**Life-size animatronic cyclist on a stationary cycle**

**Who it is for**
- An exhibition has ordered one figure: a man riding a stationary cycle with two wheels side by side.
- It should look as if it is still on the builder's stand, with body covers on and workings showing at the joints.
- We build such figures to order, one a year.

**What it must do**
- Pedal with both feet at 12 turns a minute or more, in shows of a few minutes through the day.
- Start with one foot off its pedal, then step on. An attendant is at hand for this.
- Keep the right hand on a handlebar that moves with the body, and lean forward 15 degrees.
- Wave the left arm, with up to 0.5 kg in that hand.
- Turn the head 45 degrees each way, and nod.

**Limits**
- Floor area 1.8 m by 1.0 m, not counting arms and supply cable.
- Top of the head at most 2.0 m above the floor.
- Whole machine at most 110 kg.
- Dry indoor floor, not quite level.

**Connections**
- The hall's cabinet gives 24 V DC at 400 W, an RS-485 pair, a reset key and two stop channels.

**Safety**
- The public stays behind a barrier with a gate switch.
- A stop button on the machine works in series with the gate and the operator's desk, and cuts all motor power.
- No limb may fall when power goes.
- The attendant can steady the wheels by hand while a foot is being put on.

**The maker**
- A workshop for props and light mechanisms. It can't laminate fibreglass, and won't make moulds or dies for a single figure.

---

**Who drives whom**

The feet decide the layout. I plan one turn in 4.2 s, which is 14.3 turns a minute. On a 185 mm crank the pedal then runs at 2π × 185 / 4.2 = 277 mm/s.

The legs could drive the pedals, each hip and knee tracing its part of the circle. But 1 mm of error on a 60 mm hip lever is 14 mm at a foot 839 mm away, and a foot held to a pedal would fight that error all the way round. So the crank drives the legs. I could then leave the leg motors out, but the left foot has to step onto its pedal first. The left leg therefore has a driven hip and knee that can also be pushed back, and I build the right one alike.

That rules out worm gearmotors in the legs, because they lock. I choose ball-screw actuators that run back at 150 N, with spring-applied brakes that are lifted for pedalling. I estimate that the four rods travel 0.39 m a turn between them: 150 × 0.39 / 2π = 9.3 N m at the crank. With the legs' weight I expect a peak near 14 N m, still to be tested. A 100 W worm motor gives 5 N m, and a round belt from a pulley to the right wheel multiplies it by 274 / 68.6 = 4, so I have 20 N m. The belt lies between two rim rings on that wheel. It is welded up short, stretched on by 8%, and needs no tensioner.

The hip stands 654 mm from the axle, so the pedal comes as near as 469 mm and as far as 839 mm. With a 460 mm thigh and 533 mm from knee to pedal, the knee works between 77 and 136 degrees. Its range ends at 138, which is tight.

Off the pedal, a straight leg held level asks about 9.81 × (3.8 × 0.2 + 1.5 × 0.63 + 0.9 × 0.87) = 24 N m at the hip; the actuator is rated for 45. The knee asks about 6 N m of 15. The actuators stand 35.5 mm outboard of the bones' axes on long pins, so that they pass the pivots. That offset costs bending: 1,700 N × 35.5 mm = 60 N m sideways. The leg bone is 25 mm square steel tube with 2 mm walls, and keeps about 930 mm³ of section at a bolt hole: 65 MPa. On its longest lever, 60 mm, the same force turns the hip with 102 N m, which adds up to some 85 MPa. Between the two actuators' tails the knee's screw can add its own offset, 1,500 N × 35.5 mm = 53 N m or 57 MPa more, so the thigh bears 65 + 85 + 57 = 207 MPa. Where the knee levers' bolts pass the shin's 2 mm wall, I estimate 280 MPa of bearing at full actuator force. S235 would yield there at 235, so both leg bones are S355 tube, with a yield of 355. The pivots are 12 mm shoulder screws in graphite-plugged bronze bushes. The offset tips these too: with bush centres 14.7 mm apart, one bush takes about 60 / 0.0147 + 850 = 4,900 N, or 41 MPa on 12 × 10 mm.

Under each foot a printed cleat forks over the 22 mm pedal barrel. Its jaws are 22.5 mm apart and flare to 31.7 mm, so a foot that comes down a few millimetres off still finds its seat. The attendant then pushes a 6 mm ball-lock pin through under the barrel. The ankle is a rubber torsion bush, which needs no motor.

**A hand fast on a moving bar**

Waist, right arm and handlebar form a closed loop. Driving every joint in it would set motors against each other, so the right shoulder runs free, the wrist is a lined rod end, and only the elbow is driven, in step with the waist. If the steering meets its 15 degree stop, a clutch in the elbow's actuator slips at 650 N. I estimate that this push can put 270 MPa into the handlebar at the stem. The bar is therefore S355 tube, 22 × 2 mm.

The waist's 1,500 N screw is rated at 50 N m. About 16.5 kg of upper body, centred some 300 mm up and leaning 25 degrees, asks 9.81 × 16.5 × 0.3 × sin 25° = 21 N m, and the left arm held out adds up to 12. The left arm, straight and level with 0.5 kg in the hand, asks 9.81 × (1.5 × 0.16 + 1.0 × 0.55 + 0.5 × 0.79) = 12 N m. Shoulder pitch and roll are each rated at 20, and the elbow needs about 5 of 10. The shoulder turns on two 6002 bearings. The arm bones are 20 mm aluminium tube, since their weight hangs on these drives.

The neck turns on the same bearings with a 3 N m worm gearmotor, which has little more than friction to overcome. A head of 2 kg, centred 80 mm above the nodding axis, asks 1 N m when tipped back 40 degrees; its screw gives 6. Waist turn, neck tilt and hip spread are only set by hand, so each is a friction disc under a bolt.

**Carrying it, and covering it**

The seat tube, 40 × 3 mm, stands on a rail of 50 mm box section and carries a steel pelvis on four M8 screws. Below is a welded stand of the same section on four levelling feet. The waist axis lies 215 mm ahead of the rear feet, which keeps a backward lean inside them. The wheels turn on one 20 mm axle in two 6004 bearings, with the steering column between them.

Covers need double curves and there is only one set. Forming sheet would need moulds, and laminating isn't open to us, so I print them in PETG with 2.5 mm walls. Limb covers are printed lying down, so that the layers run along the limb. Face and hands are resin, for detail. Levers and plates are laser-cut, bones are sawn, and eyes and hubs are machined; none of these needs tooling. Holes for fitted bolts are reamed with their mating pieces in place.

**Power, and its loss**

The supply cable enters a junction box on the stand, which holds the safety relay, a contactor and the crank's driver. A feed climbs the seat tube to four boards, two in the pelvis and two in the chest, with three motor outputs each. Cables that cross the waist, a hip, a shoulder or the neck are held on both sides of it, with a loop between. When the contactor drops, worms hold the neck and left shoulder, wrap springs hold the other screws, and the leg brakes close, which also holds the crank by a pinned foot. Its own 25:1 worm isn't sure to lock. A lever beside the seat tube sets a rubber pad on the right wheel: 50 N at 156 mm gives 41 N at the pad, 190 mm out.

**Order of work**

Stand, cycle, junction box and brake come first, then seat, pelvis, spine, shoulders and neck. The front of the pelvis and the abdomen's covers go on before the legs, and the handlebar before the arms. Each leg and arm is built on the bench, with its covers slid over the bones before the joints close. Chest, back covers and head follow, then most of the cloth. For service, the trunk's covers come off with M4 screws, but a limb's cover slides off only once a joint is undone. The cloth pulls off its hook tape.

**Against the brief**

- Pedalling: planned at 14.3 turns a minute. The torque margin rests on the 150 N run-back force, so it is to be tested, as are motor heat through a day of shows and wear over a season.
- Stepping on: missed, as the attendant isn't yet protected from the drives. The step itself is to be tested. The spread is set and the pin is pushed by hand.
- Lean: the waist has 25 degrees forward. Whether the elbow follows cleanly is to be tested.
- Left hand: the drives have enough for 0.5 kg, 12 N m of 20. The wrist is a ball clamped between two plates; whether it holds the load is to be tested.
- Head: each motion met by itself, 50 degrees each way, with 25 down and 40 up.
- Floor: met, 1,593 × 906 mm.
- Height: met, 1,811 mm to the stud on an upright head.
- Mass: I estimate 84 to 95 kg, which is under 110; it must be weighed.
- Uneven floor: met, by four levelling feet. Each has 11 mm of travel, which over the 1,140 mm from front to rear is about 10 mm a metre.
- Supply: by motor and brake ratings, 309 W while pedalling and 369 W while one leg steps. The latter is 15.4 A, all through the feed's 15 A fuse, so the waist must keep still during a step, which leaves 319 W. Both legs must not step together. Starting peaks are to be tested. The plug's eight signal poles take the RS-485 pair, the reset key and both stop channels.
- Stop button: on a post behind all that moves, and in series as asked, but not yet met. One contactor cuts the motors, and if its contacts weld they stay live, so a second must be added in series. Holding every limb without power is to be tested.
- Steadying the wheels: missed, for the same reason as stepping on. The four leg brakes also lift together, so during a step the right leg's weight rests on the crank, whose motor needs a holding brake. Whether his hands and the brake hold them is to be tested.
- Look: the covers stop short of the elbows, and a window in the left thigh shows an actuator. To be judged once it is painted.

Some weak spots stay open. The knee has under 2 degrees to spare on the pedal circle, and the ankle's give uses part of that. I have yet to add up the tolerances; if they need more, the crank must be shorter, and each millimetre frees 0.13 degrees. The controller must avoid several clashes, such as knee against handlebar, or a full nod with the head fully turned; its limits for these must be worked out before release. The wheels and the belt's runs are open, so the barrier isn't optional. But the attendant works inside it, with his hands at wheel and pedal. While he is there, the crank must be without power, and all other drives may run only as long as he holds a button.

**Hands at the pedal**

The model that follows has neither the crank's cut-off nor the attendant's button yet, and that holds up its release. Still to be worked out are the second main contactor, one for the crank alone, a holding brake for its motor, a button with two contacts that he can hold beside the wheel, and a switch between show and stepping on. So is the way that these join the stop channels, since the gate cuts all motor power when he opens it. The units in the junction box take 220.5 of the rail's 245 mm, so the two further contactors, each 45 mm wide, need a longer box.

design.py (build123d, millimetres) builds the pieces and their assembly, and ends with product, the parts list, where each made piece names the folder of its shop programs. Part 1 of 6:

FILE: design.py
"""Life-size animatronic cyclist on a twin-wheel stationary cycle. Left and right are the figure's own: its left is +x, its front is -y."""

import math
from collections import defaultdict, namedtuple
from contextlib import contextmanager
from functools import cache
from itertools import accumulate

from build123d import *


LEFT, RIGHT = 1, -1
SIDE = {LEFT: "left", RIGHT: "right"}

# Skeleton
HIP_X, HIP_Y, HIP_Z = 130, 5, 1015  # the left foot swings clear of the floor
THIGH, SHIN, SOLE = 460, 380, 116
WAIST_Y, WAIST_Z = 54.5, 1195
SPINE_Y, SHOULDER_Y = 27, 15  # behind the waist axis
SHOULDER_X, SHOULDER_Z = 185, 350  # from the waist axis
UPPER_ARM, FOREARM = 312, {LEFT: 338, RIGHT: 303}
CARRY, CARRY_AT = {LEFT: 8, RIGHT: 0}, 43  # the left forearm hangs on a slim rod, which is let into its elbow block at an angle
ARM_TWIST = {LEFT: 0, RIGHT: 15}  # the right upper arm is bolted turned in, so that its elbow stands out
NECK_Y, TILT_Z = -25, 385  # from the waist axis
NOD_Y, NOD_Z = -10, 40  # from the tilt bolt
WRIST = {LEFT: (0, 143, 10), RIGHT: (-42, 78, 8)}  # the wrist ball, from the middle of the fist
BALL_OF_FOOT, PEDAL_PAD = 112, 14  # ankle to pedal along the sole, and the cleat's thickness under it

# Cycle
AXLE_Y, AXLE_Z = -420, 518
CRANK_R, WHEEL_X = 185, 34
PEDAL_D, PEDAL_LENGTH = 22, 115
RAKE = 7.5  # the steering axis leans forward through the axle
STEM_TOP = 640  # along the steering axis
BAR_D, BAR_HALF, BAR_RISE, BAR_SLOPE, BAR_CROOK, BAR_SWEEP = 22, 375, 212, 61, 48, 125
GRIP_D, GRIP_COLLAR, GRIP_X = 25, 29, 282

CRANK_AT, STEER_AT = 42, 9
WAIST_TURN_AT, NECK_TURN_AT, NECK_TILT_AT, NOD_AT = 10, -16, 9, 14
LEFT_ARM_AT = (11, 22, -5)  # pitch, roll, elbow
LEFT_HAND_AT = (-25, -52)  # bent in, twisted
LEFT_LEG_AT = (8, 16, 16)  # spread, pitch, knee

# Shells. Rows are z, x from, x to, y from, y to and fullness (2 is an ellipse), for the left side
WALL = 2.5
TRUNK_STAVES = {"around": 48, "staved": True}  # the trunk's panels are staved inside like a barrel
THIGH_ROWS = [(-348, -68, 69, -69, 64, 2.1), (-300, -73, 74, -73, 70, 2.1), (-230, -82, 79, -80, 77, 2.2), (-160, -89, 82, -87, 84, 2.2), (-63, -87, 84, -88, 88, 2.3)]
SHIN_ROWS = {LEFT: [(-342, -44, 58, -46, 48, 2.2), (-305, -52, 66, -50, 54, 2.2), (-250, -61, 74, -55, 63, 2.15), (-180, -64, 76, -58, 70, 2.1), (-120, -63, 71, -59, 66, 2.1), (-45, -57, 59, -56, 54, 2)],
             RIGHT: [(-342, -35, 35, -38, 36, 2.3), (-305, -39, 39, -39, 40, 2.2), (-250, -49, 49, -45, 54, 2.1), (-180, -58, 58, -52, 69, 2.1), (-120, -60, 60, -57, 66, 2.1), (-45, -57, 57, -56, 54, 2)]}
UPPER_ARM_ROWS = {LEFT: [(-272, -31, 73, -60, 47, 2), (-215, -34, 70, -62, 47, 2.1), (-140, -38, 63, -62, 48, 2.2), (-80, -39, 57, -58, 48, 2.3), (-45, -34, 53, -53, 42, 2.3), (-18, -26, 50, -44, 32, 2.3)],
                  RIGHT: [(-262, -39, 44, -54, 31, 2), (-215, -42, 46, -58, 36, 2.1), (-150, -45, 48, -57, 42, 2.1), (-90, -46, 56, -54, 47, 2.2), (-40, -45, 60, -47, 47, 2.3), (-8, -32, 58, -36, 38, 2.2), (10, -12, 52, -25, 26, 2)]}
FOREARM_ROWS = {LEFT: [(-318, -31, 34, -30, 30, 2.3), (-290, -33, 36, -32, 32, 2.2), (-250, -41, 42, -38, 39, 2.1), (-190, -51, 49, -46, 47, 2.1), (-130, -56, 54, -50, 52, 2.1), (-56, -54, 61, -49, 52, 2.1)],
                RIGHT: [(-276, -32, 32, -28, 28, 2.3), (-250, -34, 34, -30, 29, 2.2), (-195, -42, 42, -38, 32, 2.1), (-130, -48, 48, -46, 34, 2.1), (-56, -46, 46, -48, 29, 2.1)]}
CHEST_ROWS = [(182, -191, 191, -95, 128, 2.7), (220, -179, 179, -99, 130, 2.7), (265, -168, 168, -99, 129, 2.7), (315, -170, 170, -88, 121, 2.6), (355, -178, 178, -70, 106, 2.6), (385, -180, 180, -48, 84, 2.6), (400, -170, 170, -30, 65, 2.5), (409, -140, 140, -14, 48, 2.4), (415, -94, 94, -1, 34, 2.2), (418, -52, 52, 7, 25, 2)]
CHEST_RELIEF = [(78, 258, 62, 46, 11, 0.1), (0, 275, 20, 70, -3, 0), (88, 356, 50, 13, 3, 0.3)]  # breast, breastbone and collarbones, given as the face's features are
ABDOMEN_ROWS = [(6, -164, 164, -92, 110, 2.6), (85, -159, 159, -95, 108, 2.6), (130, -149, 149, -92, 107, 2.6), (166, -138, 138, -84, 105, 2.6)]
BELLY_ARCH = [(-163, -6, 0), (-149, -43, 23), (-125, -68, 44), (-60, -91, 61), (0, -94, 58), (60, -91, 61), (125, -68, 44), (149, -43, 23), (163, -6, 0)]
PELVIS_ROWS = [(985, -190, 190, -62, 168, 3), (1035, -196, 196, -75, 180, 3), (1100, -195, 195, -81, 178, 3), (1150, -187, 187, -74, 168, 2.9), (1189, -170, 170, -60, 157, 2.7)]
HEAD_ROWS = [(-36, -44, 44, -51, 55, 2), (-20, -45, 45, -52, 56, 2), (-11, -46, 46, -58, 57, 1.9), (-4, -48, 48, -76, 58, 1.65), (5, -51, 51, -85, 59, 1.6), (20, -56, 56, -87, 62, 1.65), (36, -61, 61, -88, 68, 1.8),
             (57, -67, 67, -86, 77, 2), (90, -74, 74, -83, 89, 2.25), (118, -76, 76, -85, 95, 2.3), (140, -76, 76, -83, 94, 2.25), (157, -73, 73, -79, 89, 2.2), (170, -68, 68, -74, 83, 2.2), (180, -62, 62, -69, 76, 2.2)]
CROWN_ROW, SKULL_FULLNESS, HEAD_DROP = (-59, 59, -66, 72, 2.2), 2.2, 10  # the rows count from so far under the nod axis
HEAD_ROOM = [(-37, -41, 41, -48, 52, 2), (-10, -42, 42, -50, 53, 2), (12, -46, 46, -56, 55, 2), (40, -53, 53, -58, 63, 2), (90, -68, 68, -58, 84, 2.3), (118, -70, 70, -63, 87, 2.3), (141, -69, 69, -76, 86, 2.2),
             (150, -66, 66, -74, 81, 2.2), (162, -55, 55, -62, 68, 2.2)]
# The face's relief: x and z of a mound (a hollow if negative), its half width, half height, height and outward slope; mirrored where x isn't 0
FEATURES = [(0, 103, 7.5, 13, 4, 0), (0, 84, 8, 14, 12, 0), (0, 67, 11, 10, 18, 0), (14, 62, 5.5, 6, 9.5, 0), (8, 56, 4.5, 2.8, -6, 0),  # nose
            (29, 116, 22, 7, 5, -0.1), (27, 101, 18, 10, -9.5, 0), (14, 101, 5, 7, -2.5, 0), (31, 105, 13, 2.8, 5, -0.1), (31, 93, 13, 2.8, 3.5, 0), (31, 86, 14, 3, -1.6, -0.15),  # brows, sockets, lids
            (0, 134, 34, 3, -0.5, 0),  # furrow
            (46, 78, 16, 13, 6.5, 0.2), (33, 60, 12, 13, 4, 0), (49, 44, 11, 14, -2, 0), (26, 50, 9, 7, -2.4, -1.1),  # cheeks and their folds
            (0, 42, 22, 12, 3.5, 0), (8, 39.5, 11, 3, 2.8, -0.12), (10, 35, 13, 2, -3.8, -0.1), (0, 29.5, 15, 4, 5, 0), (26, 32, 4, 4, -1.8, 0), (0, 48, 3, 5, -1.4, 0),  # mouth
            (0, 20, 16, 4.5, -2.5, 0), (0, 7, 17, 10, 6, 0), (34, 20, 14, 11, 5, 0.9), (36, -1, 16, 7, -4.5, 0.8)]  # chin and jaw
EYE_X, EYE_Z, EYE_FLOOR, EYE_SIZE, IRIS_D, IRIS_SEAT = 30, 99, -64, (26, 11), 8, 6.5
FOOT_ROWS = [(-119, -29, 31, -148, 42, 2.8), (-110, -33, 35, -160, 51, 2.8), (-99, -34, 35, -158, 54, 2.7), (-89, -34, 35, -138, 53, 2.5), (-76, -33, 34, -106, 49, 2.3), (-62, -33, 34, -76, 44, 2.2),
             (-46, -33, 33, -52, 39, 2.1), (-24, -34, 34, -39, 37, 2.1)]
FOOT_SPREAD = [(-165, 1.48), (-120, 1.33), (-70, 1.12), (-20, 1), (60, 0.9)]  # y, and how much wider than its rows the foot is there
TOES = [(-30, -183, 12.5), (-9, -183, 9), (8, -179, 8.5), (23, -172, 8), (36, -161, 7.5)]  # x, tip, radius
# Hands, as right ones round a bar along x: rows from knuckles to wrist (y, x from, x to, z from, z to, fullness); the fingers from the index on, and the thumb's joints and radii
HAND_ROWS = {RIGHT: [(-22, -16, 30, 12, 23, 2.2), (-15, -36, 41, 0, 34, 2.5), (-2, -50, 46, -8, 41, 2.7), (14, -59, 44, -10, 46, 2.7), (34, -66, 32, -11, 48, 2.5), (52, -67, 8, -11, 45, 2.4), (70, -67, -14, -10, 38, 2.3)],
             LEFT: [(-18, -24, 27, 5, 19, 2.2), (-8, -37, 37, -6, 37, 2.5), (16, -42, 41, -19, 43, 2.6), (50, -42, 41, -26, 42, 2.5), (92, -34, 35, -19, 36, 2.3), (135, -30, 29, -12, 32, 2.2)]}
# A finger has, at its root, knuckle, joints and tip: the degrees round the bar from the wrist, its x, and how far its back stands off the bar's axis
FINGERS = {RIGHT: [[(30, 24, 11), (98, 31, 35), (130, 34, 41), (156, 37, 42), (186, 37, 34), (212, 36, 31), (246, 34, 24), (280, 33, 11)],
                   [(30, 7, 11), (100, 12, 36), (134, 14, 43), (162, 17, 45), (192, 18, 36), (218, 18, 33), (256, 17, 24), (280, 17, 11)],
                   [(30, -10, 11), (98, -8, 35), (132, -5, 40), (162, -2, 41), (192, 0, 33), (218, 1, 31), (254, 1, 23), (280, 1, 11)],
                   [(30, -27, 11), (94, -27, 32), (128, -24, 34), (156, -20, 34), (184, -17, 29), (206, -16, 27), (234, -15, 20), (280, -15, 11)]],
           LEFT: [[(10, 23, 18), (108, 29, 38), (138, 30, 36), (172, 30, 38), (204, 29, 33), (236, 28, 35), (280, 27, 30), (335, 24, 18)],
                  [(10, 7, 18), (110, 9, 40), (140, 10, 38), (175, 10, 41), (206, 10, 36), (238, 9, 38), (282, 9, 31), (335, 8, 18)],
                  [(10, -9, 18), (108, -11, 38), (138, -10, 36), (175, -9, 38), (206, -9, 33), (238, -8, 35), (282, -8, 30), (335, -8, 18)],
                  [(10, -25, 18), (98, -29, 34), (134, -28, 31), (172, -27, 33), (204, -26, 29), (236, -25, 30), (282, -24, 27), (335, -22, 18)]]}
THUMB = {RIGHT: ([(13, 27, 19), (28, 24, 1), (34, 15, -15), (37, 2, -21)], (10, 14, 12, 11, 9.5)), LEFT: ([(8, 84, 6), (21, 54, -11), (32, 25, -23), (32, -2, -26)], (12, 19, 15, 12.5, 10.5))}
FIST_HOLE = {RIGHT: GRIP_D + 0.4, LEFT: 20}

# Trim lines, as points on the skin of the left side
THIGH_TOP = [(75, -48, -40), (68, -57, -70), (50, -73, -112), (12, -86, -144), (-50, -76, -162), (-78, -48, -166), (-89, -2, -168), (-78, 45, -166), (-50, 73, -162), (12, 84, -144), (50, 72, -110), (68, 56, -70), (75, 48, -40)]
KNEE_HOLLOW = [(68, 3, -356), (68, 20, -328), (64, 38, -290), (40, 64, -266), (0, 72, -280), (-38, 59, -308), (-58, 38, -326), (-65, 22, -339), (-67, 3, -356)]
ARMPIT = {LEFT: [(50, -6, -21), (35, -40, -25), (5, -50, -34), (-30, -37, -54), (-38, -5, -64), (-30, 27, -54), (5, 38, -34), (35, 29, -25)],
          RIGHT: [(54, 0, 5), (38, -26, 1), (2, -38, -13), (-33, -33, -40), (-46, 2, -62), (-33, 33, -46), (2, 41, -17), (38, 29, 0)]}
ARMHOLE = [(169, 17, 400), (164, -3, 398), (152, -29, 381), (141, -48, 352), (152, -45, 320), (164, -24, 280), (168, 10, 262), (166, 46, 278), (163, 62, 320), (166, 62, 352), (169, 52, 381), (165, 37, 398)]
NECKLINE = [(0, -83, 330), (38, -78, 339), (64, -57, 372), (73, -22, 403), (78, 16, 416), (58, 56, 404), (32, 76, 392), (0, 83, 386)]
GROIN = [(0, -80, 1074), (32, -79, 1066), (51, -75, 1042), (59, -71, 1019), (66, -68, 1012), (73, -70, 1021), (84, -73, 1046), (102, -73, 1072), (127, -68, 1090), (142, -60, 1114), (151, -52, 1130), (162, -43, 1133), (175, -34, 1115), (187, -16, 1085), (192, 0, 1045), (194, 26, 1014), (189, 48, 975)]

# Small holes in the shells' fronts, as points on the skin
SMALL_HOLE, CHEST_HOLES, PELVIS_HOLES = 4, [(-88, -95, 233)], [(88, -74, 1090)]
SHIN_HOLES = {LEFT: [(35, -52, -134)], RIGHT: [(-15, -40, -280), (-15, -37, -310)]}

# Stand-offs that carry the shells: place on the frame, direction, length
ARM_TUBE, LEG_TUBE, TUBE_WALL = 20, 25, 2
SHELL_GRIP = 4  # under each shell screw's head
X, Y, Z = Vector(1, 0, 0), Vector(0, 1, 0), Vector(0, 0, 1)
THIGH_POSTS = [(way * LEG_TUBE / 2 + Z * z, way, long) for z, long in ((-200, 60), (-275, 50)) for way in (X, -X)]
SHIN_POSTS = {s: [(way * LEG_TUBE / 2 + Z * z, way, long) for z, *longs in posts for way, long in zip((X, -X), longs)] for s, posts in ((LEFT, ((-150, 40, 40), (-258, 35, 30))), (RIGHT, ((-150, 40, 40), (-258, 25, 25))))}
FOREARM_POSTS = {s: [(way * ARM_TUBE / 2 + Z * z, way, long) for z, long in posts for way in (X, -X)] for s, posts in ((LEFT, ((-165, 35), (-240, 25))), (RIGHT, ((-135, 30), (-215, 20))))}
ELBOW_ROD, ELBOW_ROD_Z, ELBOW_ROD_BOLTS, ELBOW_BLOCK_END = 12, (-152, -116, -22), (-144, -124), 62  # its diameter; the end and the shoulder of its shank, and its top
UPPER_ARM_POSTS = {s: [(way * ARM_TUBE / 2 + Z * z, way, long) for z, way, long in ((-135, -X, inner), (-205, -X, inner + 5), (-120, Y, back), (-185, Y, back + 5))] for s, inner, back in ((LEFT, 10, 20), (RIGHT, 15, 10))}
SPINE_W, SPINE_D, STRIP_T = 50, 25, 3
CHEST_POSTS = [(Vector(x, SPINE_Y - SPINE_D / 2 - STRIP_T, 236), -Y, long) for x, long in ((-46, 110), (0, 110), (46, 100))]
TAB_T, TAB_FOOT = 1.5, (-22, -37)  # a bright tab under the left screw backs the rib arch, and shows below it
CHEST_SEATS = [(at + to * TAB_T * (at.X > 0), to, long) for at, to, long in CHEST_POSTS]
BACK_POSTS = [(Vector(x, SPINE_Y + SPINE_D / 2 + STRIP_T, z), Y, 50) for x, z in ((128, 222), (128, 268))]
BELLY_POSTS = [(Vector(0, SPINE_Y - SPINE_D / 2, z), -Y, 100) for z in (96, 124)]
LOIN_POSTS = [(Vector(x, SPINE_Y + SPINE_D / 2, 100), Y, 60) for x in (-14, 14)]
CROSS_Y, CROSS_T = WAIST_Y + LEG_TUBE / 2, 6  # the pelvis's cross plate
GROIN_POSTS = [(Vector(x, CROSS_Y, 1115), -Y, 120) for x in (-62, 62)]
RUMP_POSTS = [(Vector(126, CROSS_Y + CROSS_T, z), Y, 80) for z in (1062, 1112)]

# Cloth
CLOTH_T, TAPE_T = 2, 1
SHIN_TAPE_R, KNEE_COVER_TOP, KNEE_COVER_LEAN = 63, -318, 7
Cloth = namedtuple("Cloth", "r start corners")  # rolled round an axis: its inside, the degrees at which it starts, and its pattern's corners in millimetres round and down from there
CLOTHS = {"Knee cover": Cloth(74, -147, [(0, 84), (0, 110), (8, 172), (16, 208), (70, 236), (145, 234), (158, 150), (160, 100), (161, 0), (34, 0), (18, 50)]),
          "Black elbow pad": Cloth(60, -5, [(0, 30), (0, 44), (26, 62), (46, 88), (52, 112), (190, 112), (200, 80), (202, 46), (176, 30), (146, 0), (46, 0)]),
          "Blue elbow pad": Cloth(46, -15, [(0, 0), (0, 62), (30, 70), (84, 52), (124, 44), (124, 0)])}
ELBOW_PADS = {LEFT: ("Black elbow pad", 19, -8, -256), RIGHT: ("Blue elbow pad", 2, -12, -246)}  # each one's axis, and its top
FOREARM_TAPE_R, FOREARM_TAPE_TOP, FOREARM_TAPE_TURN = 56.5, -90, -150
FLAP_Y, FLAP_W, FLAP_R, FLAP_TOP, FLAP_DROP, FLAP_WRAP = -62, 104, 30, 6, 96, 85
HIP_PANEL_X = 87
BELT_Y, BELT_R, BELT_FLAT = 114, 92, 80
TAIL_Y = 184

# Hinges come in two sizes. An eye is plugged into one bone; two cheeks are bolted to the next
Hinge = namedtuple("Hinge", "name tube corner cheek ring eye start bolts tang bolt hole pin lug base fitted")
LEG = Hinge("Leg", tube=LEG_TUBE, corner=2 * TUBE_WALL, cheek=5, ring=21, eye=20.7, start=34, bolts=(47, 71), tang=82, bolt=6, hole=6.4, pin=10, lug=26, base=18, fitted=35)
ARM = Hinge("Arm", tube=ARM_TUBE, corner=TUBE_WALL, cheek=3, ring=13, eye=15.7, start=22, bolts=(33, 52), tang=61, bolt=5, hole=5.3, pin=8, lug=31, base=14, fitted=25)
THIGH_START = 37  # the thigh's tube ends far enough from each pivot never to swing in between the cheeks
TANG_EDGE, SEAM_RELIEF = 1.5, (5, 0.8)  # a leg eye's tang clears the round corners and the weld bead of EN 10219 tube
PIVOT_D, LEG_BUSH_D, BUSH_D = 12, 16, 12  # ISO 7379 pivot of the legs; outside of the legs' and the arms' bushes
FIT_D = 6  # fitted bolts locate the cheeks and carry their torque; their holes are reamed together, with the pivot in place
SHOULDER_SCREWS = {PIVOT_D: (10, 16, 18, 9, 6), LEG.pin: (8, 13, 16, 7, 5), FIT_D: (5, 9.5, 10, 4.5, 3)}  # ISO 7379: thread and its length, head and its height, key
BEARINGS = {"6002": (15, 20.4, 32, 9), "6004": (20, 27, 42, 12)}  # bore, inner ring, outside, width
SEAT_FIT = 0.005  # the seats are K7, which leaves the bearings their running clearance
TORSION_D, SHIM = 28, (12.1, 18, 1)  # the ankles' rubber bushes; a DIN 988 shim under the pivot's head lets its nut clamp their core
ANKLE_SEAT = TORSION_D - 0.02
CLIPS = {8: (6, 12, 0.7), 10: (8, 16, 1)}  # DIN 6799 for each pin: groove, outside, thickness
PIN_PLAY, LUG_PLAY = 0.04, 0.2

# Levers (radius, degrees from the front or outside toward the top) and where each actuator's tail is pinned
HIP_EAR, HIP_TAIL = (60, 62), 357
KNEE_EAR, KNEE_TAIL = (66, -108), 110
WAIST_EAR, WAIST_TAIL = (70, 5), (-18, 1002)
ELBOW_EAR, ELBOW_TAIL = (50, -56), 71.5
ROLL_EAR, ROLL_TAIL = (38, 45), 222
NOD_EAR, NOD_TAIL = (38, 7.5), 140
HIP_THROAT, KNEE_THROAT, ELBOW_THROAT = (30, 24, -10), (-20, -32, -12), (16, -22, -7)  # each lever is hollowed where the folded bone's end comes to lie
KNEE_NOSE, KNEE_BOLTS = (10, -38, 14), (LEG.bolts[0], 107)  # the knee's lever is widened opposite its hollow, and its bolts stand far apart in the shin's thin wall

# Ranges, degrees from the straight, upright figure; under 15 of roll the arm would lie in the chest
RANGES = {"waist": (-15, 25), "waist turn": (-5, 15), "neck turn": (-50, 50), "neck tilt": (-10, 10), "nod": (-40, 25), "shoulder": (-20, 100), "roll": (15, 75), "elbow": (-5, 120),
          "spread": (0, 15), "hip": (0, 120), "knee": (0, 138), "ankle": (-20, 20), "steering": (-15, 15), "steering elbow": (25, 92), "brake": (0, 2)}
# The right hand is fast on the bar: the waist turns only as far as that arm can follow at every lean, and its elbow is never straight

# Ball-screw actuators, 24 V, with potentiometer and limit switches. A wrap spring locks each against the load; those of the legs have a brake instead, and run free once it is lifted
Actuator = namedtuple("Actuator", "size closed stroke motor long tube rod beside bare", defaults=[0])  # bare: the rod that shows when it is closed
LEG_ACTUATOR = Actuator(LEG, 305, 106, 38, 100, 26, 12, 0, 48)  # the limit switches of hip and knee lie just past their ranges, before shells or bones meet
BALL_EYE, ROD_SPACER, ROD_PIN = (24, 14), (10.2, 14, 11), 60  # the legs' actuators stand outboard on long pins, and so pass the pivots: ball head and its room, spacer, pin
ROD_X = LEG_TUBE / 2 + LEG.cheek + ROD_SPACER[2] + BALL_EYE[1] / 2
ELBOW_ACTUATOR = Actuator(ARM, 195, 90, 28, 72, 18, 10, 0)  # the roll's and the steering's strokes are shorter, so that their limit switches and end stops end their ranges
ACTUATORS = {"Hip": LEG_ACTUATOR, "Knee": LEG_ACTUATOR._replace(closed=289, stroke=125, bare=13), "Waist": Actuator(LEG, 165, 55, 36, 85, 28, 16, 34),
             "Arm": ELBOW_ACTUATOR, "Steering": ELBOW_ACTUATOR._replace(closed=208, stroke=60), "Roll": ELBOW_ACTUATOR._replace(closed=202, stroke=40), "Nod": Actuator(ARM, 118, 45, 22, 42, 15, 8, 0)}

# Joints set by hand: a block on a friction disc, with a stop pin in a slot
BLOCK, BLOCK_FROM, BLOCK_ENDS, BLOCK_BOLTS = 25, 35, (-23, 33), 15
SET_BOLT, DISC_T, STOP_R, STOP_PIN, STOP_SLOT = 10, 2, 26, 6, 6.6
NECK_BLOCK, NECK_BOLTS, TILT_BOLT = (20, 16, 36), 11.5, 6
BALL_D, BALL_HOLE, WRIST_BOLTS, WRIST_CLAMP, WRIST_START = 25, 15, (45, 64), 17.5, 34
ROD_END = (25, 8, 19, 9, 40)  # the right wrist runs at every steer and lean, in a lined rod end: its eye and that one's width, ball, the ball's necks, length from the ball's centre
ROD_END_BOLT, ROD_END_TURN = 6, 38  # its eye is locked so far from upright, in the middle of the forearm's swing
FOOT_TOP, ANKLE_TOE = 24, (20, 6)
CLEAT_SCREWS, CLEAT_SIZE = (-24, 24), (40, 72, 48)
CLEAT_SEAT, CLEAT_MOUTH, CLEAT_FLARE = PEDAL_D + 0.5, 8, 30  # each foot's cleat forks over its pedal's barrel: the width between its jaws, and their lead-in's depth and angle
CLEAT_PIN, CLEAT_PIN_HEAD, CLEAT_PIN_HOLE = (6, 60, 7), (12, 22), 6.2  # a ball-lock pin shuts the fork from the heel's side: diameter, grip and tip; its head; its hole
CLEAT_PIN_OPEN, CLEAT_PIN_OUT = 48, 70  # drawn back so far, it clears the barrel; and so far, the cleat
PEDAL_Z = -PEDAL_PAD - PEDAL_D / 2  # from the sole
CLEAT_PIN_Z = PEDAL_Z - (CLEAT_SEAT + CLEAT_PIN[0]) / 2

# Trunk
FOOT_PLATE_Z, FOOT_PLATE_T = BLOCK_FROM + BLOCK + DISC_T, 8
DECK_Z, DECK_T, DECK_HALF, DECK_W, DECK_R, UPSTAND = 299, 8, 80, 60, 12, 30
SHAFT_D, SHAFT_COLLAR, CROSS_PIN = 15, 20, 5
HOUSING_D, HOUSING_L, FLANGE_D, FLANGE_T, FLANGE_BOLTS = 44, 40, 69, 6, 20
SHOULDER_BOLTS, SHOULDER_BLOCK = (28, 46), (19, 55)  # inboard of the roll axis
NECK_HEAD_D, NECK_TAB = 28, 14
NECK_BAR_Z, NECK_BAR_D, NECK_BAR_L, NECK_BAR_TIP = 358, 8, 60, 46  # just past its range, a bar in the neck meets one of two posts
NECK_POST_AT, NECK_POST_L = (42, 65), 65
Gearmotor = namedtuple("Gearmotor", "box deep motor long off")
GEARMOTORS = {"Shoulder": Gearmotor(62, 38, 38, 55, 20), "Neck": Gearmotor(54, 26, 26, 45, 14)}
HUB_L, HUB_PIN = 12, 7  # a gearmotor's hub behind its box, and the pin in it
BOARD_SIZE, BOARD_HOLES, BOARD_T, BOARD_LIFT = (110, 70), (50, 30), 1.6, 8
CHEST_BOARDS, PELVIS_BOARDS = [(x, 245) for x in (-62, 62)], [(x, 1075) for x in (-58, 58)]

# Pelvis and seat
BASE_Z, BASE_T, SEAT_Y, SEAT_BOLTS, SEAT_PLATE, SEAT_T = 970, 6, -20, 40, 110, 8
SEAT_TUBE_D, SEAT_POST_D, SEAT_WALL, SEAT_TUBE_TOP, SEAT_POST_FROM, SEAT_PINS = 40, 33.7, 3, 818, 670, (702, 735)
SEAT_SLIT, SEAT_SLIT_END, SEAT_CLAMP_FROM = 3, 680, 655  # the two cross bolts draw the tube's slit top shut on the post; that is a short length, welded on and ground flush
SEAT_COLLAR, SEAT_COLLAR_Z = (54, 13), 780
SADDLE_Z, SADDLE_SCREWS = 930, (-42, 42)
SADDLE_ROWS = [(-152, -10, 10, 954, 976, 2), (-140, -20, 20, 942, 987, 2.2), (-105, -28, 28, 932, 984, 2.4), (-70, -52, 52, 927, 970, 2.8), (-20, -74, 74, 925, 967, 3), (35, -82, 82, 925, 967, 3), (62, -68, 68, 932, 966, 2.6), (72, -44, 44, 940, 960, 2.2)]
BELLOWS = [(24, 0), (40, 14), (45, 34), (48, 54), (48, 74), (46, 94)]  # radius and height of each fold
TERMINAL_X, TERMINAL_Y, TERMINAL_SIZE, TERMINAL_TIERS, TERMINAL_FOOT = 50, -22, (42, 36, 80), 4, 11

# Wheels, belt and steering
SPIDER_T, SPIDER_R, SPIDER_RING, SPIDER_HUB, SPOKES, SPOKE_W = 10, 269, 29, 62, 6, (50, 32)
RIM_T, RIM_R, RIM_PIN_R = 6, (252, 276), 260  # a ring on each face of the spider, pinned at each spoke; belt and tyre lie between them
GROOVE, BELT_D, BELT_STRETCH, TYRE_R = 9, 10, 0.08, 286  # the belt is welded up short, and tensions itself
AXLE_D, AXLE_HALF, AXLE_PIN_X, AXLE_PIN, AXLE_COLLAR = 20, 64, 55, 6, (26, 5)
WHEEL_HUB_D, WHEEL_FLANGE, WHEEL_BOLT_R = 36, (79, 8), 30
HUB_D, HUB_HALF, HUB_FLANGE, HUB_BOLTS, PLATE_T = 54, 22, (89, 8), 25, 12
BOSS_D, BOSS_L, PEDAL_PIN = 29, 22, 120
PULLEY_Y, PULLEY_Z, PULLEY_ROOT, PULLEY_W, PULLEY_BORE = 112, 285, 61.5, 22, 14  # 4 to 1
PULLEY_HUB, MOTOR_FACE, MOTOR_PLATE_T, MOTOR_FOOT = (35, 14), -8, 5, (-40, 60)
MOTOR_BOLTS, MOTOR_SPIGOT = 23, (55, 2.5)  # size 030 worm box: four M6 on a 65 circle round its spigot
KEY, KEY_L, KEY_SEAT, KEYWAY = 5, 30, 3, 2.3  # DIN 6885, and its depths in shaft and hub
GUARD_RIMS, GUARD_POSTS = [(0, 0, 84), (-8, 111, 10), (-95, 23, 10), (-95, -74, 10)], [(-88, -40), (-45, 70)]  # about the pulley, x toward the back
GUARD_WALL, GUARD_POST_L, GUARD_GAP, BELT_NOTCH = 3, 35, 0.5, 17
STEM_D, STEM_FROM, STEM_COPE = 20, 135, 4
HEAD_TUBE_D, HEAD_BORE, HEAD_TUBE = 32, 25, (130, 405)
STEER_STOP, STEER_PIN, STEER_HOLE = 300, 8, 16  # a pin across the stem, in a hole in each wall of the head tube, ends the steering and keeps the stem in
CONE_D, CONE_L, CONE_BORE, CONE_BOLT = 31, 72, 20.5, 10
RIB_T, RIB_FROM, RIB_HIGH, RIB_TO, SPOKE_EDGE = 6, 42, (20, 5), (244, 168), 4  # a rib on each rounded spoke; on the pedal's it ends at the boss
STEM_LUG, HEAD_LUG = 527, 350  # where each begins, along the steering axis
INDEX_AT, INDEX_GAP, INDEX_L = (CRANK_R, -6), 1.5, 36  # radius and degrees from the back; it sees a screw's head on one spoke of the red wheel
FEED_D, FEED_TURN, FEED_TIES = 9, -40, (240, 385, 515, 752)  # up the seat tube, so many degrees round from its left

# The cycle's friction brake: an upright shaft beside the seat tube, with a thin handle, and an arm that sets a pad on the red wheel's rim
BRAKE_AT, BRAKE_D, BRAKE_T, BRAKE_LUGS, BRAKE_TOP = (-52, SEAT_Y), 12, 6, (464, 676), 712
BRAKE_ARM, BRAKE_LOCK, BRAKE_OFF, BRAKE_SHOE, BRAKE_PAD = 190, 42, RANGES["brake"][1], (26, 18), 4  # to the shoe and to the locking lever; degrees that it stands off; the shoe's size, and its pad's thickness
HANDLE_Z, HANDLE_ROOT, HANDLE_ROD, HANDLE_IN = 614, 70, 90, 8
HANDLE_SEAT, HANDLE_SEAT_L = 4, 14  # the handle is screwed down on a flat: so far from the shaft's axis, and so long

# Stand
STAND, STAND_WALL, STAND_Z = 50, 2, 28
SLEEVE_D, SLEEVE_WALL, SLEEVE_HOLE = 16, 2.5, 16.5  # a sleeve in the tube carries each bolt's clamping force
FOOT_PAD, FOOT_STUD = 16, 80
HOOP_AT, HOOP_TURN, HOOP_W, HOOP_L = (-150, -780, 600), -10, 370, 240  # a level frame stands askew before the wheels: the middle of its top rear edge, its arms apart and their length
FRONT_Y = -870  # its two posts stand on the front sill
RAILS_X, REAR_Y, SILL_HALF, TIES_Y = (-360, 50), 270, 450, (-530, -105)  # clear of the left foot's swing
RAIL_FOOT, RAIL_FOOT_T = 140, 8  # two plates under the cycle's rail, each bolted down on both sides of it
RAIL_Z, CYCLE_RAIL = STAND_Z + STAND, (-570, 455)
CYCLE_Z = RAIL_Z + RAIL_FOOT_T + STAND  # the top of the cycle's rail
POST_Y, POST_TOP, POST_TIES, TETHER_D, STOP_CABLE_D = 430, 660, (200, 310, 420), 10, 6  # the stop post stands behind all that moves
STOP_BOX, STOP_WALL, STOP_BOX_Z, STOP_SCREWS, STOP_LID_SCREWS, BUTTON_UP = (70, 100, 60), 3, 610, (-25, 25), (28, 43), 15  # it faces the back
BOX_AT, BOX_SIZE, BOX_T, BOX_R = (-202, -152), (260, 180, 131.5), 1.5, 1.5
BOX_BOLTS, BOX_POSTS, GLANDS_X, GLAND_Z = 85, (117, 77), (-104, -76, 20, 50, 87), 32
DIN_RAIL, DIN_Y, DIN_SCREWS, DIN_FOOT, DIN_CATCH = (245, 35, 7.5), 15, (-60, 60), 3, (1.4, 16, 0.6)  # EN 60715 top-hat rail; a catch's thickness, length and barb
BOX_UNITS = {"Crank driver": (-94, (45, 75, 60)), "Contactor": (-47, (45, 58, 57)), "Fuse terminals": (-7, (25, 72, 58)), "Feed terminals": (23, (31, 48, 42)), "Safety relay": (53, (22.5, 99, 114.5)),
             "Terminal row": (94, (52, 48, 42))}  # place and size
CAP_X, CAP_Z, CAP_WASHER = 81, -12, (6.4, 36, 1.6)  # a spare shell cap is parked on the red frame
CAP_RIM = [(-58, 22), (-43, 53), (-4, 73), (30, 82), (46, 69), (52, 22), (46, -20), (8, -44), (-44, -48), (-62, -22)]  # about its screw
CAP_ROWS = [(0, 0.5), (10, 0.78), (20, 0.93), (30, 1)]  # depth, and how much of its rim's size it has there
STRETCH = 0.03  # rubber sleeves and plugs hold by being so much off size
TETHER_PLUG = (620, 450, 14)

# Plug-in terminals on each driver board: width, depth and height of the socket, and places
SOCKETS = {"Motor": ((20.4, 7.3, 9.2), [(x, 27) for x in (-28, 0, 28)]), "Supply": ((22.3, 8.6, 12), [(0, -27)])}
PLUG_H = 9

# Each cable is held on both sides of the joints that it crosses, and has a slack loop between
INDEX_D, POWER_D, BUNDLE_D, BRAKE_LEAD_D = 4, 8, 12, 2.5
P_CLIPS = {INDEX_D: "Cable clip", POWER_D: "Power clip", BUNDLE_D: "Bundle clip"}
INDEX_CLIPS = [(x, y, -10, INDEX_D) for x, y in ((232, -62), (320, -77))]  # place on its plate, the way that the cable runs there, and size
MOTOR_CLIPS = [(x, -122, 0, POWER_D) for x in (20, 56)]
PELVIS_CLIPS = [(s * 32, 1118, -s * 90, POWER_D) for s in SIDE] + [(s * 88, 1080, s * 90, BUNDLE_D) for s in SIDE]  # the chest's two supplies, and each thigh's two leads
Lead = namedtuple("Lead", "tie toward tied outlet")  # an actuator's tie, degrees round from its pin, and how far from its tail the lead is tied and leaves the motor's side, if not its end
LEADS = {"Hip": Lead("Hip", 180, 140, 0), "Knee": Lead("Knee", 180, 80, 100), "Arm": Lead("Elbow", 180, 34, 60), "Steering": Lead("Elbow", 0, 34, 60), "Roll": Lead("Roll", 0, 120, 0), "Nod": Lead("Nod", 180, 84, 0)}
LEAD_TIES = {"Hip": (LEG_ACTUATOR.tube, 6), "Knee": (LEG_ACTUATOR.motor, 6), "Elbow": (ELBOW_ACTUATOR.motor, 5), "Roll": (ELBOW_ACTUATOR.tube, 5), "Nod": (ACTUATORS["Nod"].tube, 4),
             "Neck": (HOUSING_D, 4), "Left shoulder": (HOUSING_D, 5, 5), "Right shoulder": (HOUSING_D, 5)}  # the diameter that each goes round, and those of its leads
LEAD_PITCH, HOUSING_TIE, SPINE_TIE = 7.5, 36, 108  # leads side by side; ties from a bearing housing's foot, and above the waist axis

RIVET_NUT = {4: (6, 7.5), 6: (9, 12)}  # flush heads, for threads in walls under 1 d: hole, and length as set

ON_BASE, HANGING = (Align.CENTER, Align.CENTER, Align.MIN), (Align.CENTER, Align.CENTER, Align.MAX)


# ---------------------------------------------------------------- the pose

def flex(angle):
    """A hanging link swung forward."""
    return Rot(-angle, 0, 0)


def spot(place, *point):
    return (place * Pos(*point)).position


def way(place, direction):
    return spot(place, *direction) - place.position


def facing(at, z, x=None):
    """The place at a point, with its z along a direction."""
    return Plane(at, z_dir=z, x_dir=x).location


def corner(a, b, opposite):
    """A triangle's angle between its sides a and b."""
    return math.degrees(math.acos((a * a + b * b - opposite * opposite) / (2 * a * b)))


def polar(r, angle):
    return r * math.cos(math.radians(angle)), r * math.sin(math.radians(angle))


AXLE = Pos(0, AXLE_Y, AXLE_Z)
CRANK = AXLE * Rot(-CRANK_AT, 0, 0)  # the right pedal lies along its -y
COLUMN = AXLE * Rot(RAKE, 0, 0)
STEM = COLUMN * Rot(0, 0, STEER_AT)
BAR = STEM * Pos(0, 0, STEM_TOP) * Rot(-RAKE, 0, 0)
WAIST = Pos(0, WAIST_Y, WAIST_Z)
TRUNK = WAIST * Rot(0, 0, WAIST_TURN_AT)
NECK = TRUNK * Pos(0, NECK_Y, TILT_Z) * Rot(0, 0, NECK_TURN_AT)
NECK_YOKE = NECK * Rot(0, NECK_TILT_AT, 0) * Pos(0, NOD_Y, NOD_Z)
HEAD = NECK_YOKE * Rot(NOD_AT, 0, 0)
SKULL = HEAD * Pos(0, 0, -HEAD_DROP)
RIGHT_HAND = BAR * Pos(-GRIP_X, 0, BAR_RISE)


def leg_on_pedal(side, turn=0, lift=0):
    """Spread, pitch and knee that put a foot's cleat on its pedal, or so far over it, with the crank turned on by so many degrees."""
    reach = spot(CRANK * Rot(turn, 0, 0), 0, side * CRANK_R, 0) - Vector(0, HIP_Y, HIP_Z)
    lower = Vector(SHIN + SOLE - PEDAL_Z + lift, BALL_OF_FOOT)
    return 0, math.degrees(math.atan2(-reach.Y, -reach.Z)) + corner(THIGH, reach.length, lower.length), 180 - corner(THIGH, lower.length, reach.length) + X.get_angle(lower)


def right_arm_angles():
    """Pitch, roll and elbow that put the right hand on the bar."""
    reach = spot(TRUNK.inverse() * RIGHT_HAND, *WRIST[RIGHT]) - Vector(-SHOULDER_X, SHOULDER_Y, SHOULDER_Z)
    elbow = 180 - corner(UPPER_ARM, FOREARM[RIGHT], reach.length)
    down, bent = polar(FOREARM[RIGHT], elbow)
    ahead, inward = polar(bent, ARM_TWIST[RIGHT])
    out = math.asin(-reach.X / math.hypot(UPPER_ARM + down, inward))
    pitch = math.atan2(-reach.Y, -reach.Z) - math.atan2(ahead, -reach.X / math.tan(out))
    return math.degrees(pitch), math.degrees(out + math.atan2(inward, UPPER_ARM + down)), elbow


LEG_AT = {LEFT: LEFT_LEG_AT, RIGHT: leg_on_pedal(RIGHT)}
ARM_AT = {LEFT: LEFT_ARM_AT, RIGHT: right_arm_angles()}
HIP = {s: Pos(s * HIP_X, HIP_Y, HIP_Z) * Rot(0, -s * LEG_AT[s][0], 0) for s in SIDE}
FEMUR = {s: HIP[s] * flex(LEG_AT[s][1]) for s in SIDE}
TIBIA = {s: FEMUR[s] * Pos(0, 0, -THIGH) * flex(-LEG_AT[s][2]) for s in SIDE}
FOOT = {s: TIBIA[s] * Pos(0, 0, -SHIN) for s in SIDE}
SHOULDER = {s: TRUNK * Pos(s * SHOULDER_X, SHOULDER_Y, SHOULDER_Z) * flex(ARM_AT[s][0]) for s in SIDE}
ARM_ROOT = {s: SHOULDER[s] * Rot(0, -s * ARM_AT[s][1], 0) for s in SIDE}
HUMERUS = {s: ARM_ROOT[s] * Rot(0, 0, ARM_TWIST[s]) for s in SIDE}
ULNA = {s: HUMERUS[s] * Pos(0, 0, -UPPER_ARM) * flex(ARM_AT[s][2]) for s in SIDE}
CARRIED = {s: Pos(0, 0, -CARRY_AT) * Rot(0, CARRY[s], 0) * Pos(0, 0, CARRY_AT) for s in SIDE}
RADIUS = {s: ULNA[s] * CARRIED[s] for s in SIDE}
HAND = {LEFT: RADIUS[LEFT] * Pos(0, 0, -FOREARM[LEFT]) * Rot(0, -LEFT_HAND_AT[0], 0) * Rot(0, 0, -LEFT_HAND_AT[1]) * Rot(90, 0, 0) * Pos(-Vector(WRIST[LEFT])), RIGHT: RIGHT_HAND}


# ---------------------------------------------------------------- sculpted bodies

def between(rows, z):
    """The row at z, on smooth curves through the given rows that never overshoot them."""
    k = max(i for i in range(len(rows) - 1) if i == 0 or rows[i][0] <= z)
    rate = lambda i: [(b - a) / (rows[i + 1][0] - rows[i][0]) for a, b in zip(rows[i], rows[i + 1])]
    slope = lambda i: rate(0) if i == 0 else rate(i - 1) if i == len(rows) - 1 else [2 * p * q / (p + q) if p * q > 0 else 0 for p, q in zip(rate(i - 1), rate(i))]
    h = rows[k + 1][0] - rows[k][0]
    t = (z - rows[k][0]) / h
    return [(1 + 2 * t) * (1 - t) ** 2 * a + t * (1 - t) ** 2 * h * p + t * t * (3 - 2 * t) * b + t * t * (t - 1) * h * q for a, b, p, q in zip(rows[k], rows[k + 1], slope(k), slope(k + 1))]


def rim(row, turn):
    """The point of a row's outline that lies so many radians round from its back."""
    z, x0, x1, y0, y1, n = row
    u, v = math.sin(turn), math.cos(turn)
    r = (abs(u) ** n + abs(v) ** n) ** (-1 / n)
    return Vector((x0 + x1 + (x1 - x0) * r * u) / 2, (y0 + y1 + (y1 - y0) * r * v) / 2, z)


def skin(rings, staved=False):
    smooth = lambda ring: Wire([Edge.make_spline(ring, periodic=True, parameters=list(range(len(ring) + 1)))])
    return Solid.make_loft([(Wire.make_polygon if staved else smooth)(ring) for ring in rings])


def relief(features, p):
    """How far the front of a body is raised at a point."""
    return (p.Y < 0) * sum(high * math.exp(-((s * p.X - at) / wide) ** 2 - ((p.Z - up - slope * (s * p.X - at)) / tall) ** 2) for at, up, wide, tall, high, slope in features for s in ((1, -1) if at else (1,)))


def body(rows, wall=0, count=12, around=20, roof=False, staved=False, features=()):
    """A smooth solid along z through the rows; with a wall, the room inside it, open at both ends unless it closes to a roof."""
    first, last = rows[0][0], rows[-1][0]
    rings = []
    for k in range(count):
        z = first + (last - first) * (math.sin(k / (count - 1) * math.pi / 2) if roof else k / (count - 1))
        row, ahead = between(rows, z), between(rows, z + 0.1)
        slopes = [abs(w - v) / 0.1 for v, w in zip(row[1:5], ahead[1:5])]
        row[1:5] = [v + wall * sign * (1 if roof else math.hypot(1, slope)) for v, slope, sign in zip(row[1:5], slopes, (1, -1, 1, -1))]
        row[0] += bool(wall) * ((k == count - 1 and not roof) - (k == 0)) / 2 - roof * wall * math.tan(math.atan(max(slopes)) / 2)
        rings.append([p - Y * relief(features, p) for p in (rim(row, 2 * math.pi * (i + staved / 2) / around) for i in range(around))])
    return skin(rings, staved)


def digit(path, radii, step=2.5):
    """A finger or toe: round sections along a curve through its joints, closed by a rounded tip."""
    line = Edge.make_spline([Vector(p) for p in path])
    sizes = [(k / (len(radii) - 1), r) for k, r in enumerate(radii)]
    count, rings = round(line.length / step), []
    for k in range(count + 1):
        over = max(0, 0.94 - (1 - k / count) * line.length / radii[-1])
        r = between(sizes, k / count)[1] * math.sqrt(1 - over * over)
        at, along = line @ (k / count), line % (k / count)
        up = along.cross(X).normalized()
        rings.append([at + up * r * math.cos(i * math.pi / 4) + up.cross(along) * r * math.sin(i * math.pi / 4) for i in range(8)])
    return skin(rings)


def trim(plane, curve, closing, reach=400, both=True):
    """The waste to cut away, which lies between a curved trim line and the corners that close it."""
    with BuildSketch(plane, mode=Mode.PRIVATE) as waste:
        with BuildLine():
            Spline(*curve)
            Polyline(curve[-1], *closing, curve[0])
        make_face()
    return Solid.extrude(waste.sketch.faces()[0].moved(Pos(plane.z_dir * -reach * both)), plane.z_dir * reach * (1 + both))


Core = namedtuple("Core", "x0 x1 y top")  # the line or strip in a shell's middle, from which its wall is trimmed square


def from_core(core, p):
    return (p - Vector(min(max(p.X, core.x0), core.x1), core.y, min(p.Z, core.top))).normalized()


def trimmed(shell, core, line, closed=False, reach=13):
    """What is left of a shell that is cut through, square to its wall, along a line of points on its skin."""
    points = [Vector(p) for p in line]
    lengths = [0, *accumulate((b - a).length for a, b in zip(points, points[1:] + points[:1] * closed))]
    rails = [Edge.make_spline([p + from_core(core, p) * far for p in points], periodic=closed, parameters=lengths) for far in (-reach, reach)]
    return max(shell.split(Face.make_surface_from_curves(*rails), Keep.ALL), key=lambda s: s.bounding_box(optimal=False).diagonal)


def symmetric(half):
    """A line that starts on x = 0, and its mirror image before it."""
    return [(-x, y, z) for x, y, z in half[:0:-1]] + half


def hollow(rows, posts, **more):
    """The room in a shell, less a conical pad for each stand-off."""
    pads = [Solid.make_cone(6, 6 + 40 * 0.6, 40, Plane(at + to * long, z_dir=to)) for at, to, long in posts]
    return body(rows, WALL, **more).cut(*pads)


def screw_seats(posts, hole=4.6):
    """A clearance hole and a counterbore for the screw's head at each stand-off."""
    return [Solid.make_cylinder(r, 60, Plane(at + to * (long + start), z_dir=to)) for at, to, long in posts for r, start in ((hole / 2, -1), (4.4, SHELL_GRIP))]


def small_holes(points):
    return [Solid.make_cylinder(SMALL_HOLE / 2, 30, Plane(Vector(at) - Y * 15, z_dir=Y)) for at in points]

def mirrored(posts):
    return [(Vector(-at.X, at.Y, at.Z), Vector(-to.X, to.Y, to.Z), long) for at, to, long in posts]


def land(r, z, high, arc, toward, at=(0, 0)):
    """A band of true radius on a shell, which carries the hook tape of a cloth panel."""
    return Solid.make_cylinder(r, high, angle=arc).moved(Pos(*at, z) * Rot(0, 0, toward - arc / 2))


KNEE_COVER = Pos(0, 0, KNEE_COVER_TOP) * flex(-KNEE_COVER_LEAN)
LYING = facing((0, 0, 0), -Y, Z)  # a limb's shell is printed on its back, with its length along x


def laid_down(shell, side=LEFT):
    """A left limb's shell, or its mirror image, as it lies in the printer."""
    with BuildPart() as lying:
        with Locations(LYING.inverse()):
            add(shell)
        if side == RIGHT:
            mirror(about=Plane.XZ, mode=Mode.REPLACE)
    return lying.part


@cache
def make_thigh_shell(side):
    with BuildPart() as shell:
        add(body(THIGH_ROWS))
        if side == LEFT:
            add(land(CLOTHS["Knee cover"].r, -16, 14, 60, -85).moved(KNEE_COVER))
            with Locations((HIP_PANEL_X - 10, 18, -105)):
                Box(20, 36, 30)
        add(hollow(THIGH_ROWS, THIGH_POSTS), mode=Mode.SUBTRACT)
        for line in (THIGH_TOP, KNEE_HOLLOW):
            add(trimmed(shell.part, Core(0, 0, 0, 0), line), mode=Mode.REPLACE)
        add(screw_seats(THIGH_POSTS), mode=Mode.SUBTRACT)
        if side == RIGHT:
            add(trim(Plane.YZ, [(-80, -92), (-40, -78), (0, -68), (80, -66)], [(80, -50), (-80, -50)]), mode=Mode.SUBTRACT)  # it stands raised, and its top lies in the pelvis's arch
        else:
            with Locations((36, -75, -158)):
                Box(20, 50, 34, mode=Mode.SUBTRACT)  # window over the hip actuator
    return laid_down(shell.part, side)


@cache
def make_shin_shell(side):
    with BuildPart() as shell:
        add(body(SHIN_ROWS[side]))
        if side == LEFT:
            add(land(SHIN_TAPE_R, -112, 10, 36, -90))
        else:
            with Locations((0, FLAP_Y + 10, -84)):
                Box(44, 20, 16)
        add(hollow(SHIN_ROWS[side], SHIN_POSTS[side]), mode=Mode.SUBTRACT)
        add(trim(Plane.YZ, [(0, -40), (14, -90), (34, -150), (56, -186), (90, -198)], [(90, -40)]), mode=Mode.SUBTRACT)  # room for the thigh
        add(trim(Plane.YZ, [(-18, -40), (-34, -62), (-70, -72)], [(-70, -40)]), mode=Mode.SUBTRACT)
        add(screw_seats(SHIN_POSTS[side]) + small_holes(SHIN_HOLES[side]), mode=Mode.SUBTRACT)
        with Locations(Pos(4, -55, -124) if side == LEFT else Pos(23, -31, -318) * Rot(0, 0, 32)):
            Box(*((18, 30, 17) if side == LEFT else (9, 30, 12)), mode=Mode.SUBTRACT)  # window
    return laid_down(shell.part)


@cache
def make_upper_arm_shell(side):
    rows, posts, (cloth, *axis, top) = UPPER_ARM_ROWS[side], UPPER_ARM_POSTS[side], ELBOW_PADS[side]
    with BuildPart() as shell:
        add(body(rows, count=16))
        add(land(CLOTHS[cloth].r, top - 13, 12, 70, 90, axis))
        add(hollow(rows, posts, count=16), mode=Mode.SUBTRACT)
        add(trimmed(shell.part, Core(8, 8, -6, 0), ARMPIT[side], closed=True), mode=Mode.REPLACE)
        add(trim(Plane.YZ, [(-75, -211), (-45, -229), (-15, -254), (8, -276)], [(-75, -276)]), mode=Mode.SUBTRACT)  # crook of the elbow
        add(screw_seats(posts), mode=Mode.SUBTRACT)
        with Locations((2, -55, -185)):
            Box(18, 30, 10, mode=Mode.SUBTRACT)  # window
        if side == RIGHT:
            with Locations(Pos(-32, -38, -205) * Rot(0, 0, -50)):
                Box(8, 20, 10, mode=Mode.SUBTRACT)  # a smaller one, toward the chest
        with Locations(facing((-6, -50, -66), Y)):
            Cylinder(3, 30, mode=Mode.SUBTRACT)  # eye for the costume's tie
    return laid_down(shell.part, side)


@cache
def make_forearm_shell(side):
    with BuildPart() as shell:
        add(body(FOREARM_ROWS[side]))
        if side == LEFT:
            add(land(FOREARM_TAPE_R, FOREARM_TAPE_TOP - 42, 42, 22, FOREARM_TAPE_TURN))
        add(hollow(FOREARM_ROWS[side], FOREARM_POSTS[side]), mode=Mode.SUBTRACT)
        add(trim(Plane.YZ, [(-65, -94), (-25, -85), (15, -70), (65, -59)], [(65, -40), (-65, -40)]), mode=Mode.SUBTRACT)
        add(screw_seats(FOREARM_POSTS[side]), mode=Mode.SUBTRACT)
    return laid_down(shell.part)


CHEST_CORE, PELVIS_CORE = Core(-88, 88, SHOULDER_Y, 285), Core(-70, 70, 52, 1270)
SEAM_ANGLE, SEAM_GAP, SHOULDER_TIP = 40, 0.6, (142, -14)  # the panels meet so many degrees round from the front


def flank(core, side, z, high, grow=0):
    """The room beside a seam, which runs square through the wall."""
    start = Vector(side * core.x1, core.y, z) - X * side * grow
    corners = [start, start + Vector(*polar(200, side * SEAM_ANGLE - 90)), start + X * side * 200, start + Y * 20]
    return Solid.extrude(Face(Wire.make_polygon(corners)), Z * high)


@cache
def chest():
    posts = CHEST_SEATS + BACK_POSTS + mirrored(BACK_POSTS)
    with BuildPart() as shell:
        add(body(CHEST_ROWS, count=24, around=36, roof=True, features=CHEST_RELIEF))
        add(hollow(CHEST_ROWS, posts, count=24, roof=True, features=CHEST_RELIEF, **TRUNK_STAVES), mode=Mode.SUBTRACT)
        with Locations(*[Pos(s * 122, -18, 399) * Rot(38, 0, 0) for s in SIDE]):
            Box(22, 16, 30, mode=Mode.SUBTRACT)  # window over each shoulder's bearing
        for line in (symmetric(NECKLINE)[1:], *[[(s * x, y, z) for x, y, z in ARMHOLE] for s in SIDE]):
            add(trimmed(shell.part, CHEST_CORE, line, closed=True), mode=Mode.REPLACE)
        add(trim(Plane.XZ, [(-195, 174), (-160, 186), (-120, 191), (-70, 189), (-30, 204), (0, 216), (30, 204), (70, 189), (120, 191), (160, 186), (195, 174)], [(195, 150), (-195, 150)], both=False), mode=Mode.SUBTRACT)  # rib arch
        add(screw_seats(posts), mode=Mode.SUBTRACT)
    return shell.part


def largest(shape):
    return max(shape.solids(), key=lambda s: s.volume)


def leading_edge(panel):
    """The plane that breaks the foremost corner of a back panel."""
    return Plane.XZ.offset(-largest(panel).bounding_box().min.Y - 1.2)


def breast(grow=0):
    """The room that the chest's front panel takes: all before the shoulders' ridge, but for the flanks and the shoulders' tips."""
    room = Solid.make_box(400, 200, 300, Plane((-200, SHOULDER_Y - 200 + grow, 150)))
    tips = [Solid.make_box(60, 60, 80, Plane((s * (SHOULDER_TIP[0] + grow + 30) - 30, SHOULDER_TIP[1] + grow, 370))) for s in SIDE]
    return room.cut(*[flank(CHEST_CORE, s, 140, 170, -grow) for s in SIDE], *tips)


@cache
def make_chest_front():
    with BuildPart() as panel:
        add(chest())
        add(breast(), mode=Mode.INTERSECT)
        add(small_holes(CHEST_HOLES), mode=Mode.SUBTRACT)
    return largest(panel.part)


@cache
def make_left_chest_back():
    with BuildPart() as panel:
        add(chest())
        add(breast(SEAM_GAP), mode=Mode.SUBTRACT)
        split(bisect_by=Plane.YZ.offset(SEAM_GAP / 2), keep=Keep.TOP)
        split(bisect_by=leading_edge(panel.part), keep=Keep.BOTTOM)
    return largest(panel.part)


@cache
def make_right_chest_back():
    return mirror(make_left_chest_back(), Plane.YZ)


@cache
def abdomen():
    with BuildPart() as shell:
        add(body(ABDOMEN_ROWS, count=7, around=28))
        with Locations((0, BELT_Y - 10, 70)):
            Box(90, 20, 24)
        add(hollow(ABDOMEN_ROWS, BELLY_POSTS + LOIN_POSTS, count=7, **TRUNK_STAVES), mode=Mode.SUBTRACT)
        add(trim(Plane.XZ, [(-180, 128), (-145, 146), (-107, 161), (-75, 154), (-42, 148), (18, 154), (64, 128), (111, 109), (180, 92)], [(180, 180), (-180, 180)]), mode=Mode.SUBTRACT)
        add(trimmed(shell.part, Core(-60, 60, 9, 200), BELLY_ARCH), mode=Mode.REPLACE)
        add(screw_seats(BELLY_POSTS + LOIN_POSTS), mode=Mode.SUBTRACT)
        with Locations(facing((88, -85, 80), Y)):
            Cylinder(2, 30, mode=Mode.SUBTRACT)  # eye for the costume's tie
    return shell.part


ABDOMEN_SEAM = 9


@cache
def make_abdomen_front():
    with BuildPart() as panel:
        add(abdomen())
        split(bisect_by=Plane.XZ.offset(-ABDOMEN_SEAM), keep=Keep.TOP)
    return panel.part


@cache
def make_abdomen_back():
    with BuildPart() as panel:
        add(abdomen())
        split(bisect_by=Plane.XZ.offset(-ABDOMEN_SEAM - SEAM_GAP), keep=Keep.BOTTOM)
    return panel.part


@cache
def pelvis():
    posts = GROIN_POSTS + RUMP_POSTS + mirrored(RUMP_POSTS)
    with BuildPart() as shell:
        add(body(PELVIS_ROWS, count=9, around=28))
        with Locations((-112, TAIL_Y - 25, 1060)):
            Box(36, 50, 30)
        add(hollow(PELVIS_ROWS, posts, count=9, **TRUNK_STAVES), mode=Mode.SUBTRACT)
        add(trimmed(shell.part, PELVIS_CORE, symmetric(GROIN)), mode=Mode.REPLACE)
        add(trim(Plane.YZ, [(-20, 1192), (20, 1183), (90, 1172), (190, 1162)], [(190, 1210), (-20, 1210)]), mode=Mode.SUBTRACT)
        add(screw_seats(posts), mode=Mode.SUBTRACT)
    return shell.part


def lap(grow=0):
    """The room that the pelvis's front panel takes."""
    room = Solid.make_box(400, 200, 260, Plane((-200, PELVIS_CORE.y - 210, 960)))
    return room.cut(*[flank(PELVIS_CORE, s, 950, 280, -grow) for s in SIDE])


@cache
def make_pelvis_front():
    with BuildPart() as panel:
        add(pelvis())
        add(lap(), mode=Mode.INTERSECT)
        add(small_holes(PELVIS_HOLES), mode=Mode.SUBTRACT)
    return largest(panel.part)


def pelvis_back(side):
    with BuildPart() as panel:
        add(pelvis())
        add(lap(SEAM_GAP), mode=Mode.SUBTRACT)
        split(bisect_by=Plane.YZ.offset(side * SEAM_GAP / 2), keep=Keep.TOP if side == LEFT else Keep.BOTTOM)
        split(bisect_by=leading_edge(panel.part), keep=Keep.BOTTOM)
    return largest(panel.part)


@cache
def make_left_pelvis_back():
    return pelvis_back(LEFT)


@cache
def make_right_pelvis_back():
    return pelvis_back(RIGHT)


def head_form():
    """The head's rows, with the features raised on their front; the points lie closest on the face."""
    first, last = HEAD_ROWS[0][0], HEAD_ROWS[-1][0]
    turns = [t + 0.7 * math.sin(t) for t in (2 * math.pi * i / 64 for i in range(64))]
    rows = [between(HEAD_ROWS, first + (last - first) * k / 96) for k in range(97)]
    point = lambda row, t: rim(row if math.cos(t) < 0 else [*row[:5], max(row[5], SKULL_FULLNESS)], t)
    return skin([[p - Y * relief(FEATURES, p) for p in (point(row, t) for t in turns)] for row in rows])


def ear(side):
    """A leaf with a hollow, standing out and back from the temple; it is widest above its middle."""
    rows = [(-34, -7, 2, -3, 3, 2), (-27, -11, 7, -4.5, 4.5, 2), (-12, -15, 11, -5, 5, 2.3), (8, -18, 17, -5, 5, 2.5), (20, -15, 20, -5, 5, 2.3), (28, -6, 20, -4.5, 4.5, 2), (33, 3, 18, -4, 4, 2), (36, 9, 16, -2.5, 2.5, 2)]
    bowl = Solid.make_sphere(1).transform_geometry(Matrix([[10, 0, 2, 4], [0, 5, 0, -5.5], [0, 0, 21, 5], [0, 0, 0, 1]]))
    leaf = body(rows, count=30, around=12).cut(bowl).moved(Pos(75, 14, 89) * Rot(0, 8, 0) * Rot(0, 0, 48))
    return leaf if side == LEFT else leaf.mirror(Plane.YZ)


def almond(play=0):
    wide, high = EYE_SIZE
    return Face(Wire([Edge.make_ellipse(wide / 2 + play, high / 2 + play)]))


CROWN_FROM, CROWN_TOP, CROWN_T, CROWN_GAP = 142, 178, 4, 0.3
CROWN_SCREWS = [(Vector(x, y, 165), to, 0) for x, y, to in ((CROWN_ROW[1], 3, X), (CROWN_ROW[0], 3, -X), (0, CROWN_ROW[3], Y))]
HEAD_PLATE, HEAD_PLATE_T, CROWN_STUD = 44, 8, 8
FACE_SEAM, SKULL_SEAM = -36, 12  # resin holds the face's detail; the head is bonded from four pieces that fit its printer
JAW = Pos(0, -60, -8) * Rot(22, 0, 0)  # the throat's seam lies in the crease under the jaw
HEAD_DOWEL, HEAD_DOWEL_HOLE = (2.5, 10), (2.7, 11)  # two locate each piece on the face
SKULL_DOWELS = [facing((s * x, FACE_SEAM, z), Y) for s in SIDE for x, z in ((57, 70), (65, 120))]
THROAT_DOWELS = [JAW * facing((s * 12, 5, 0), -Z) for s in SIDE]
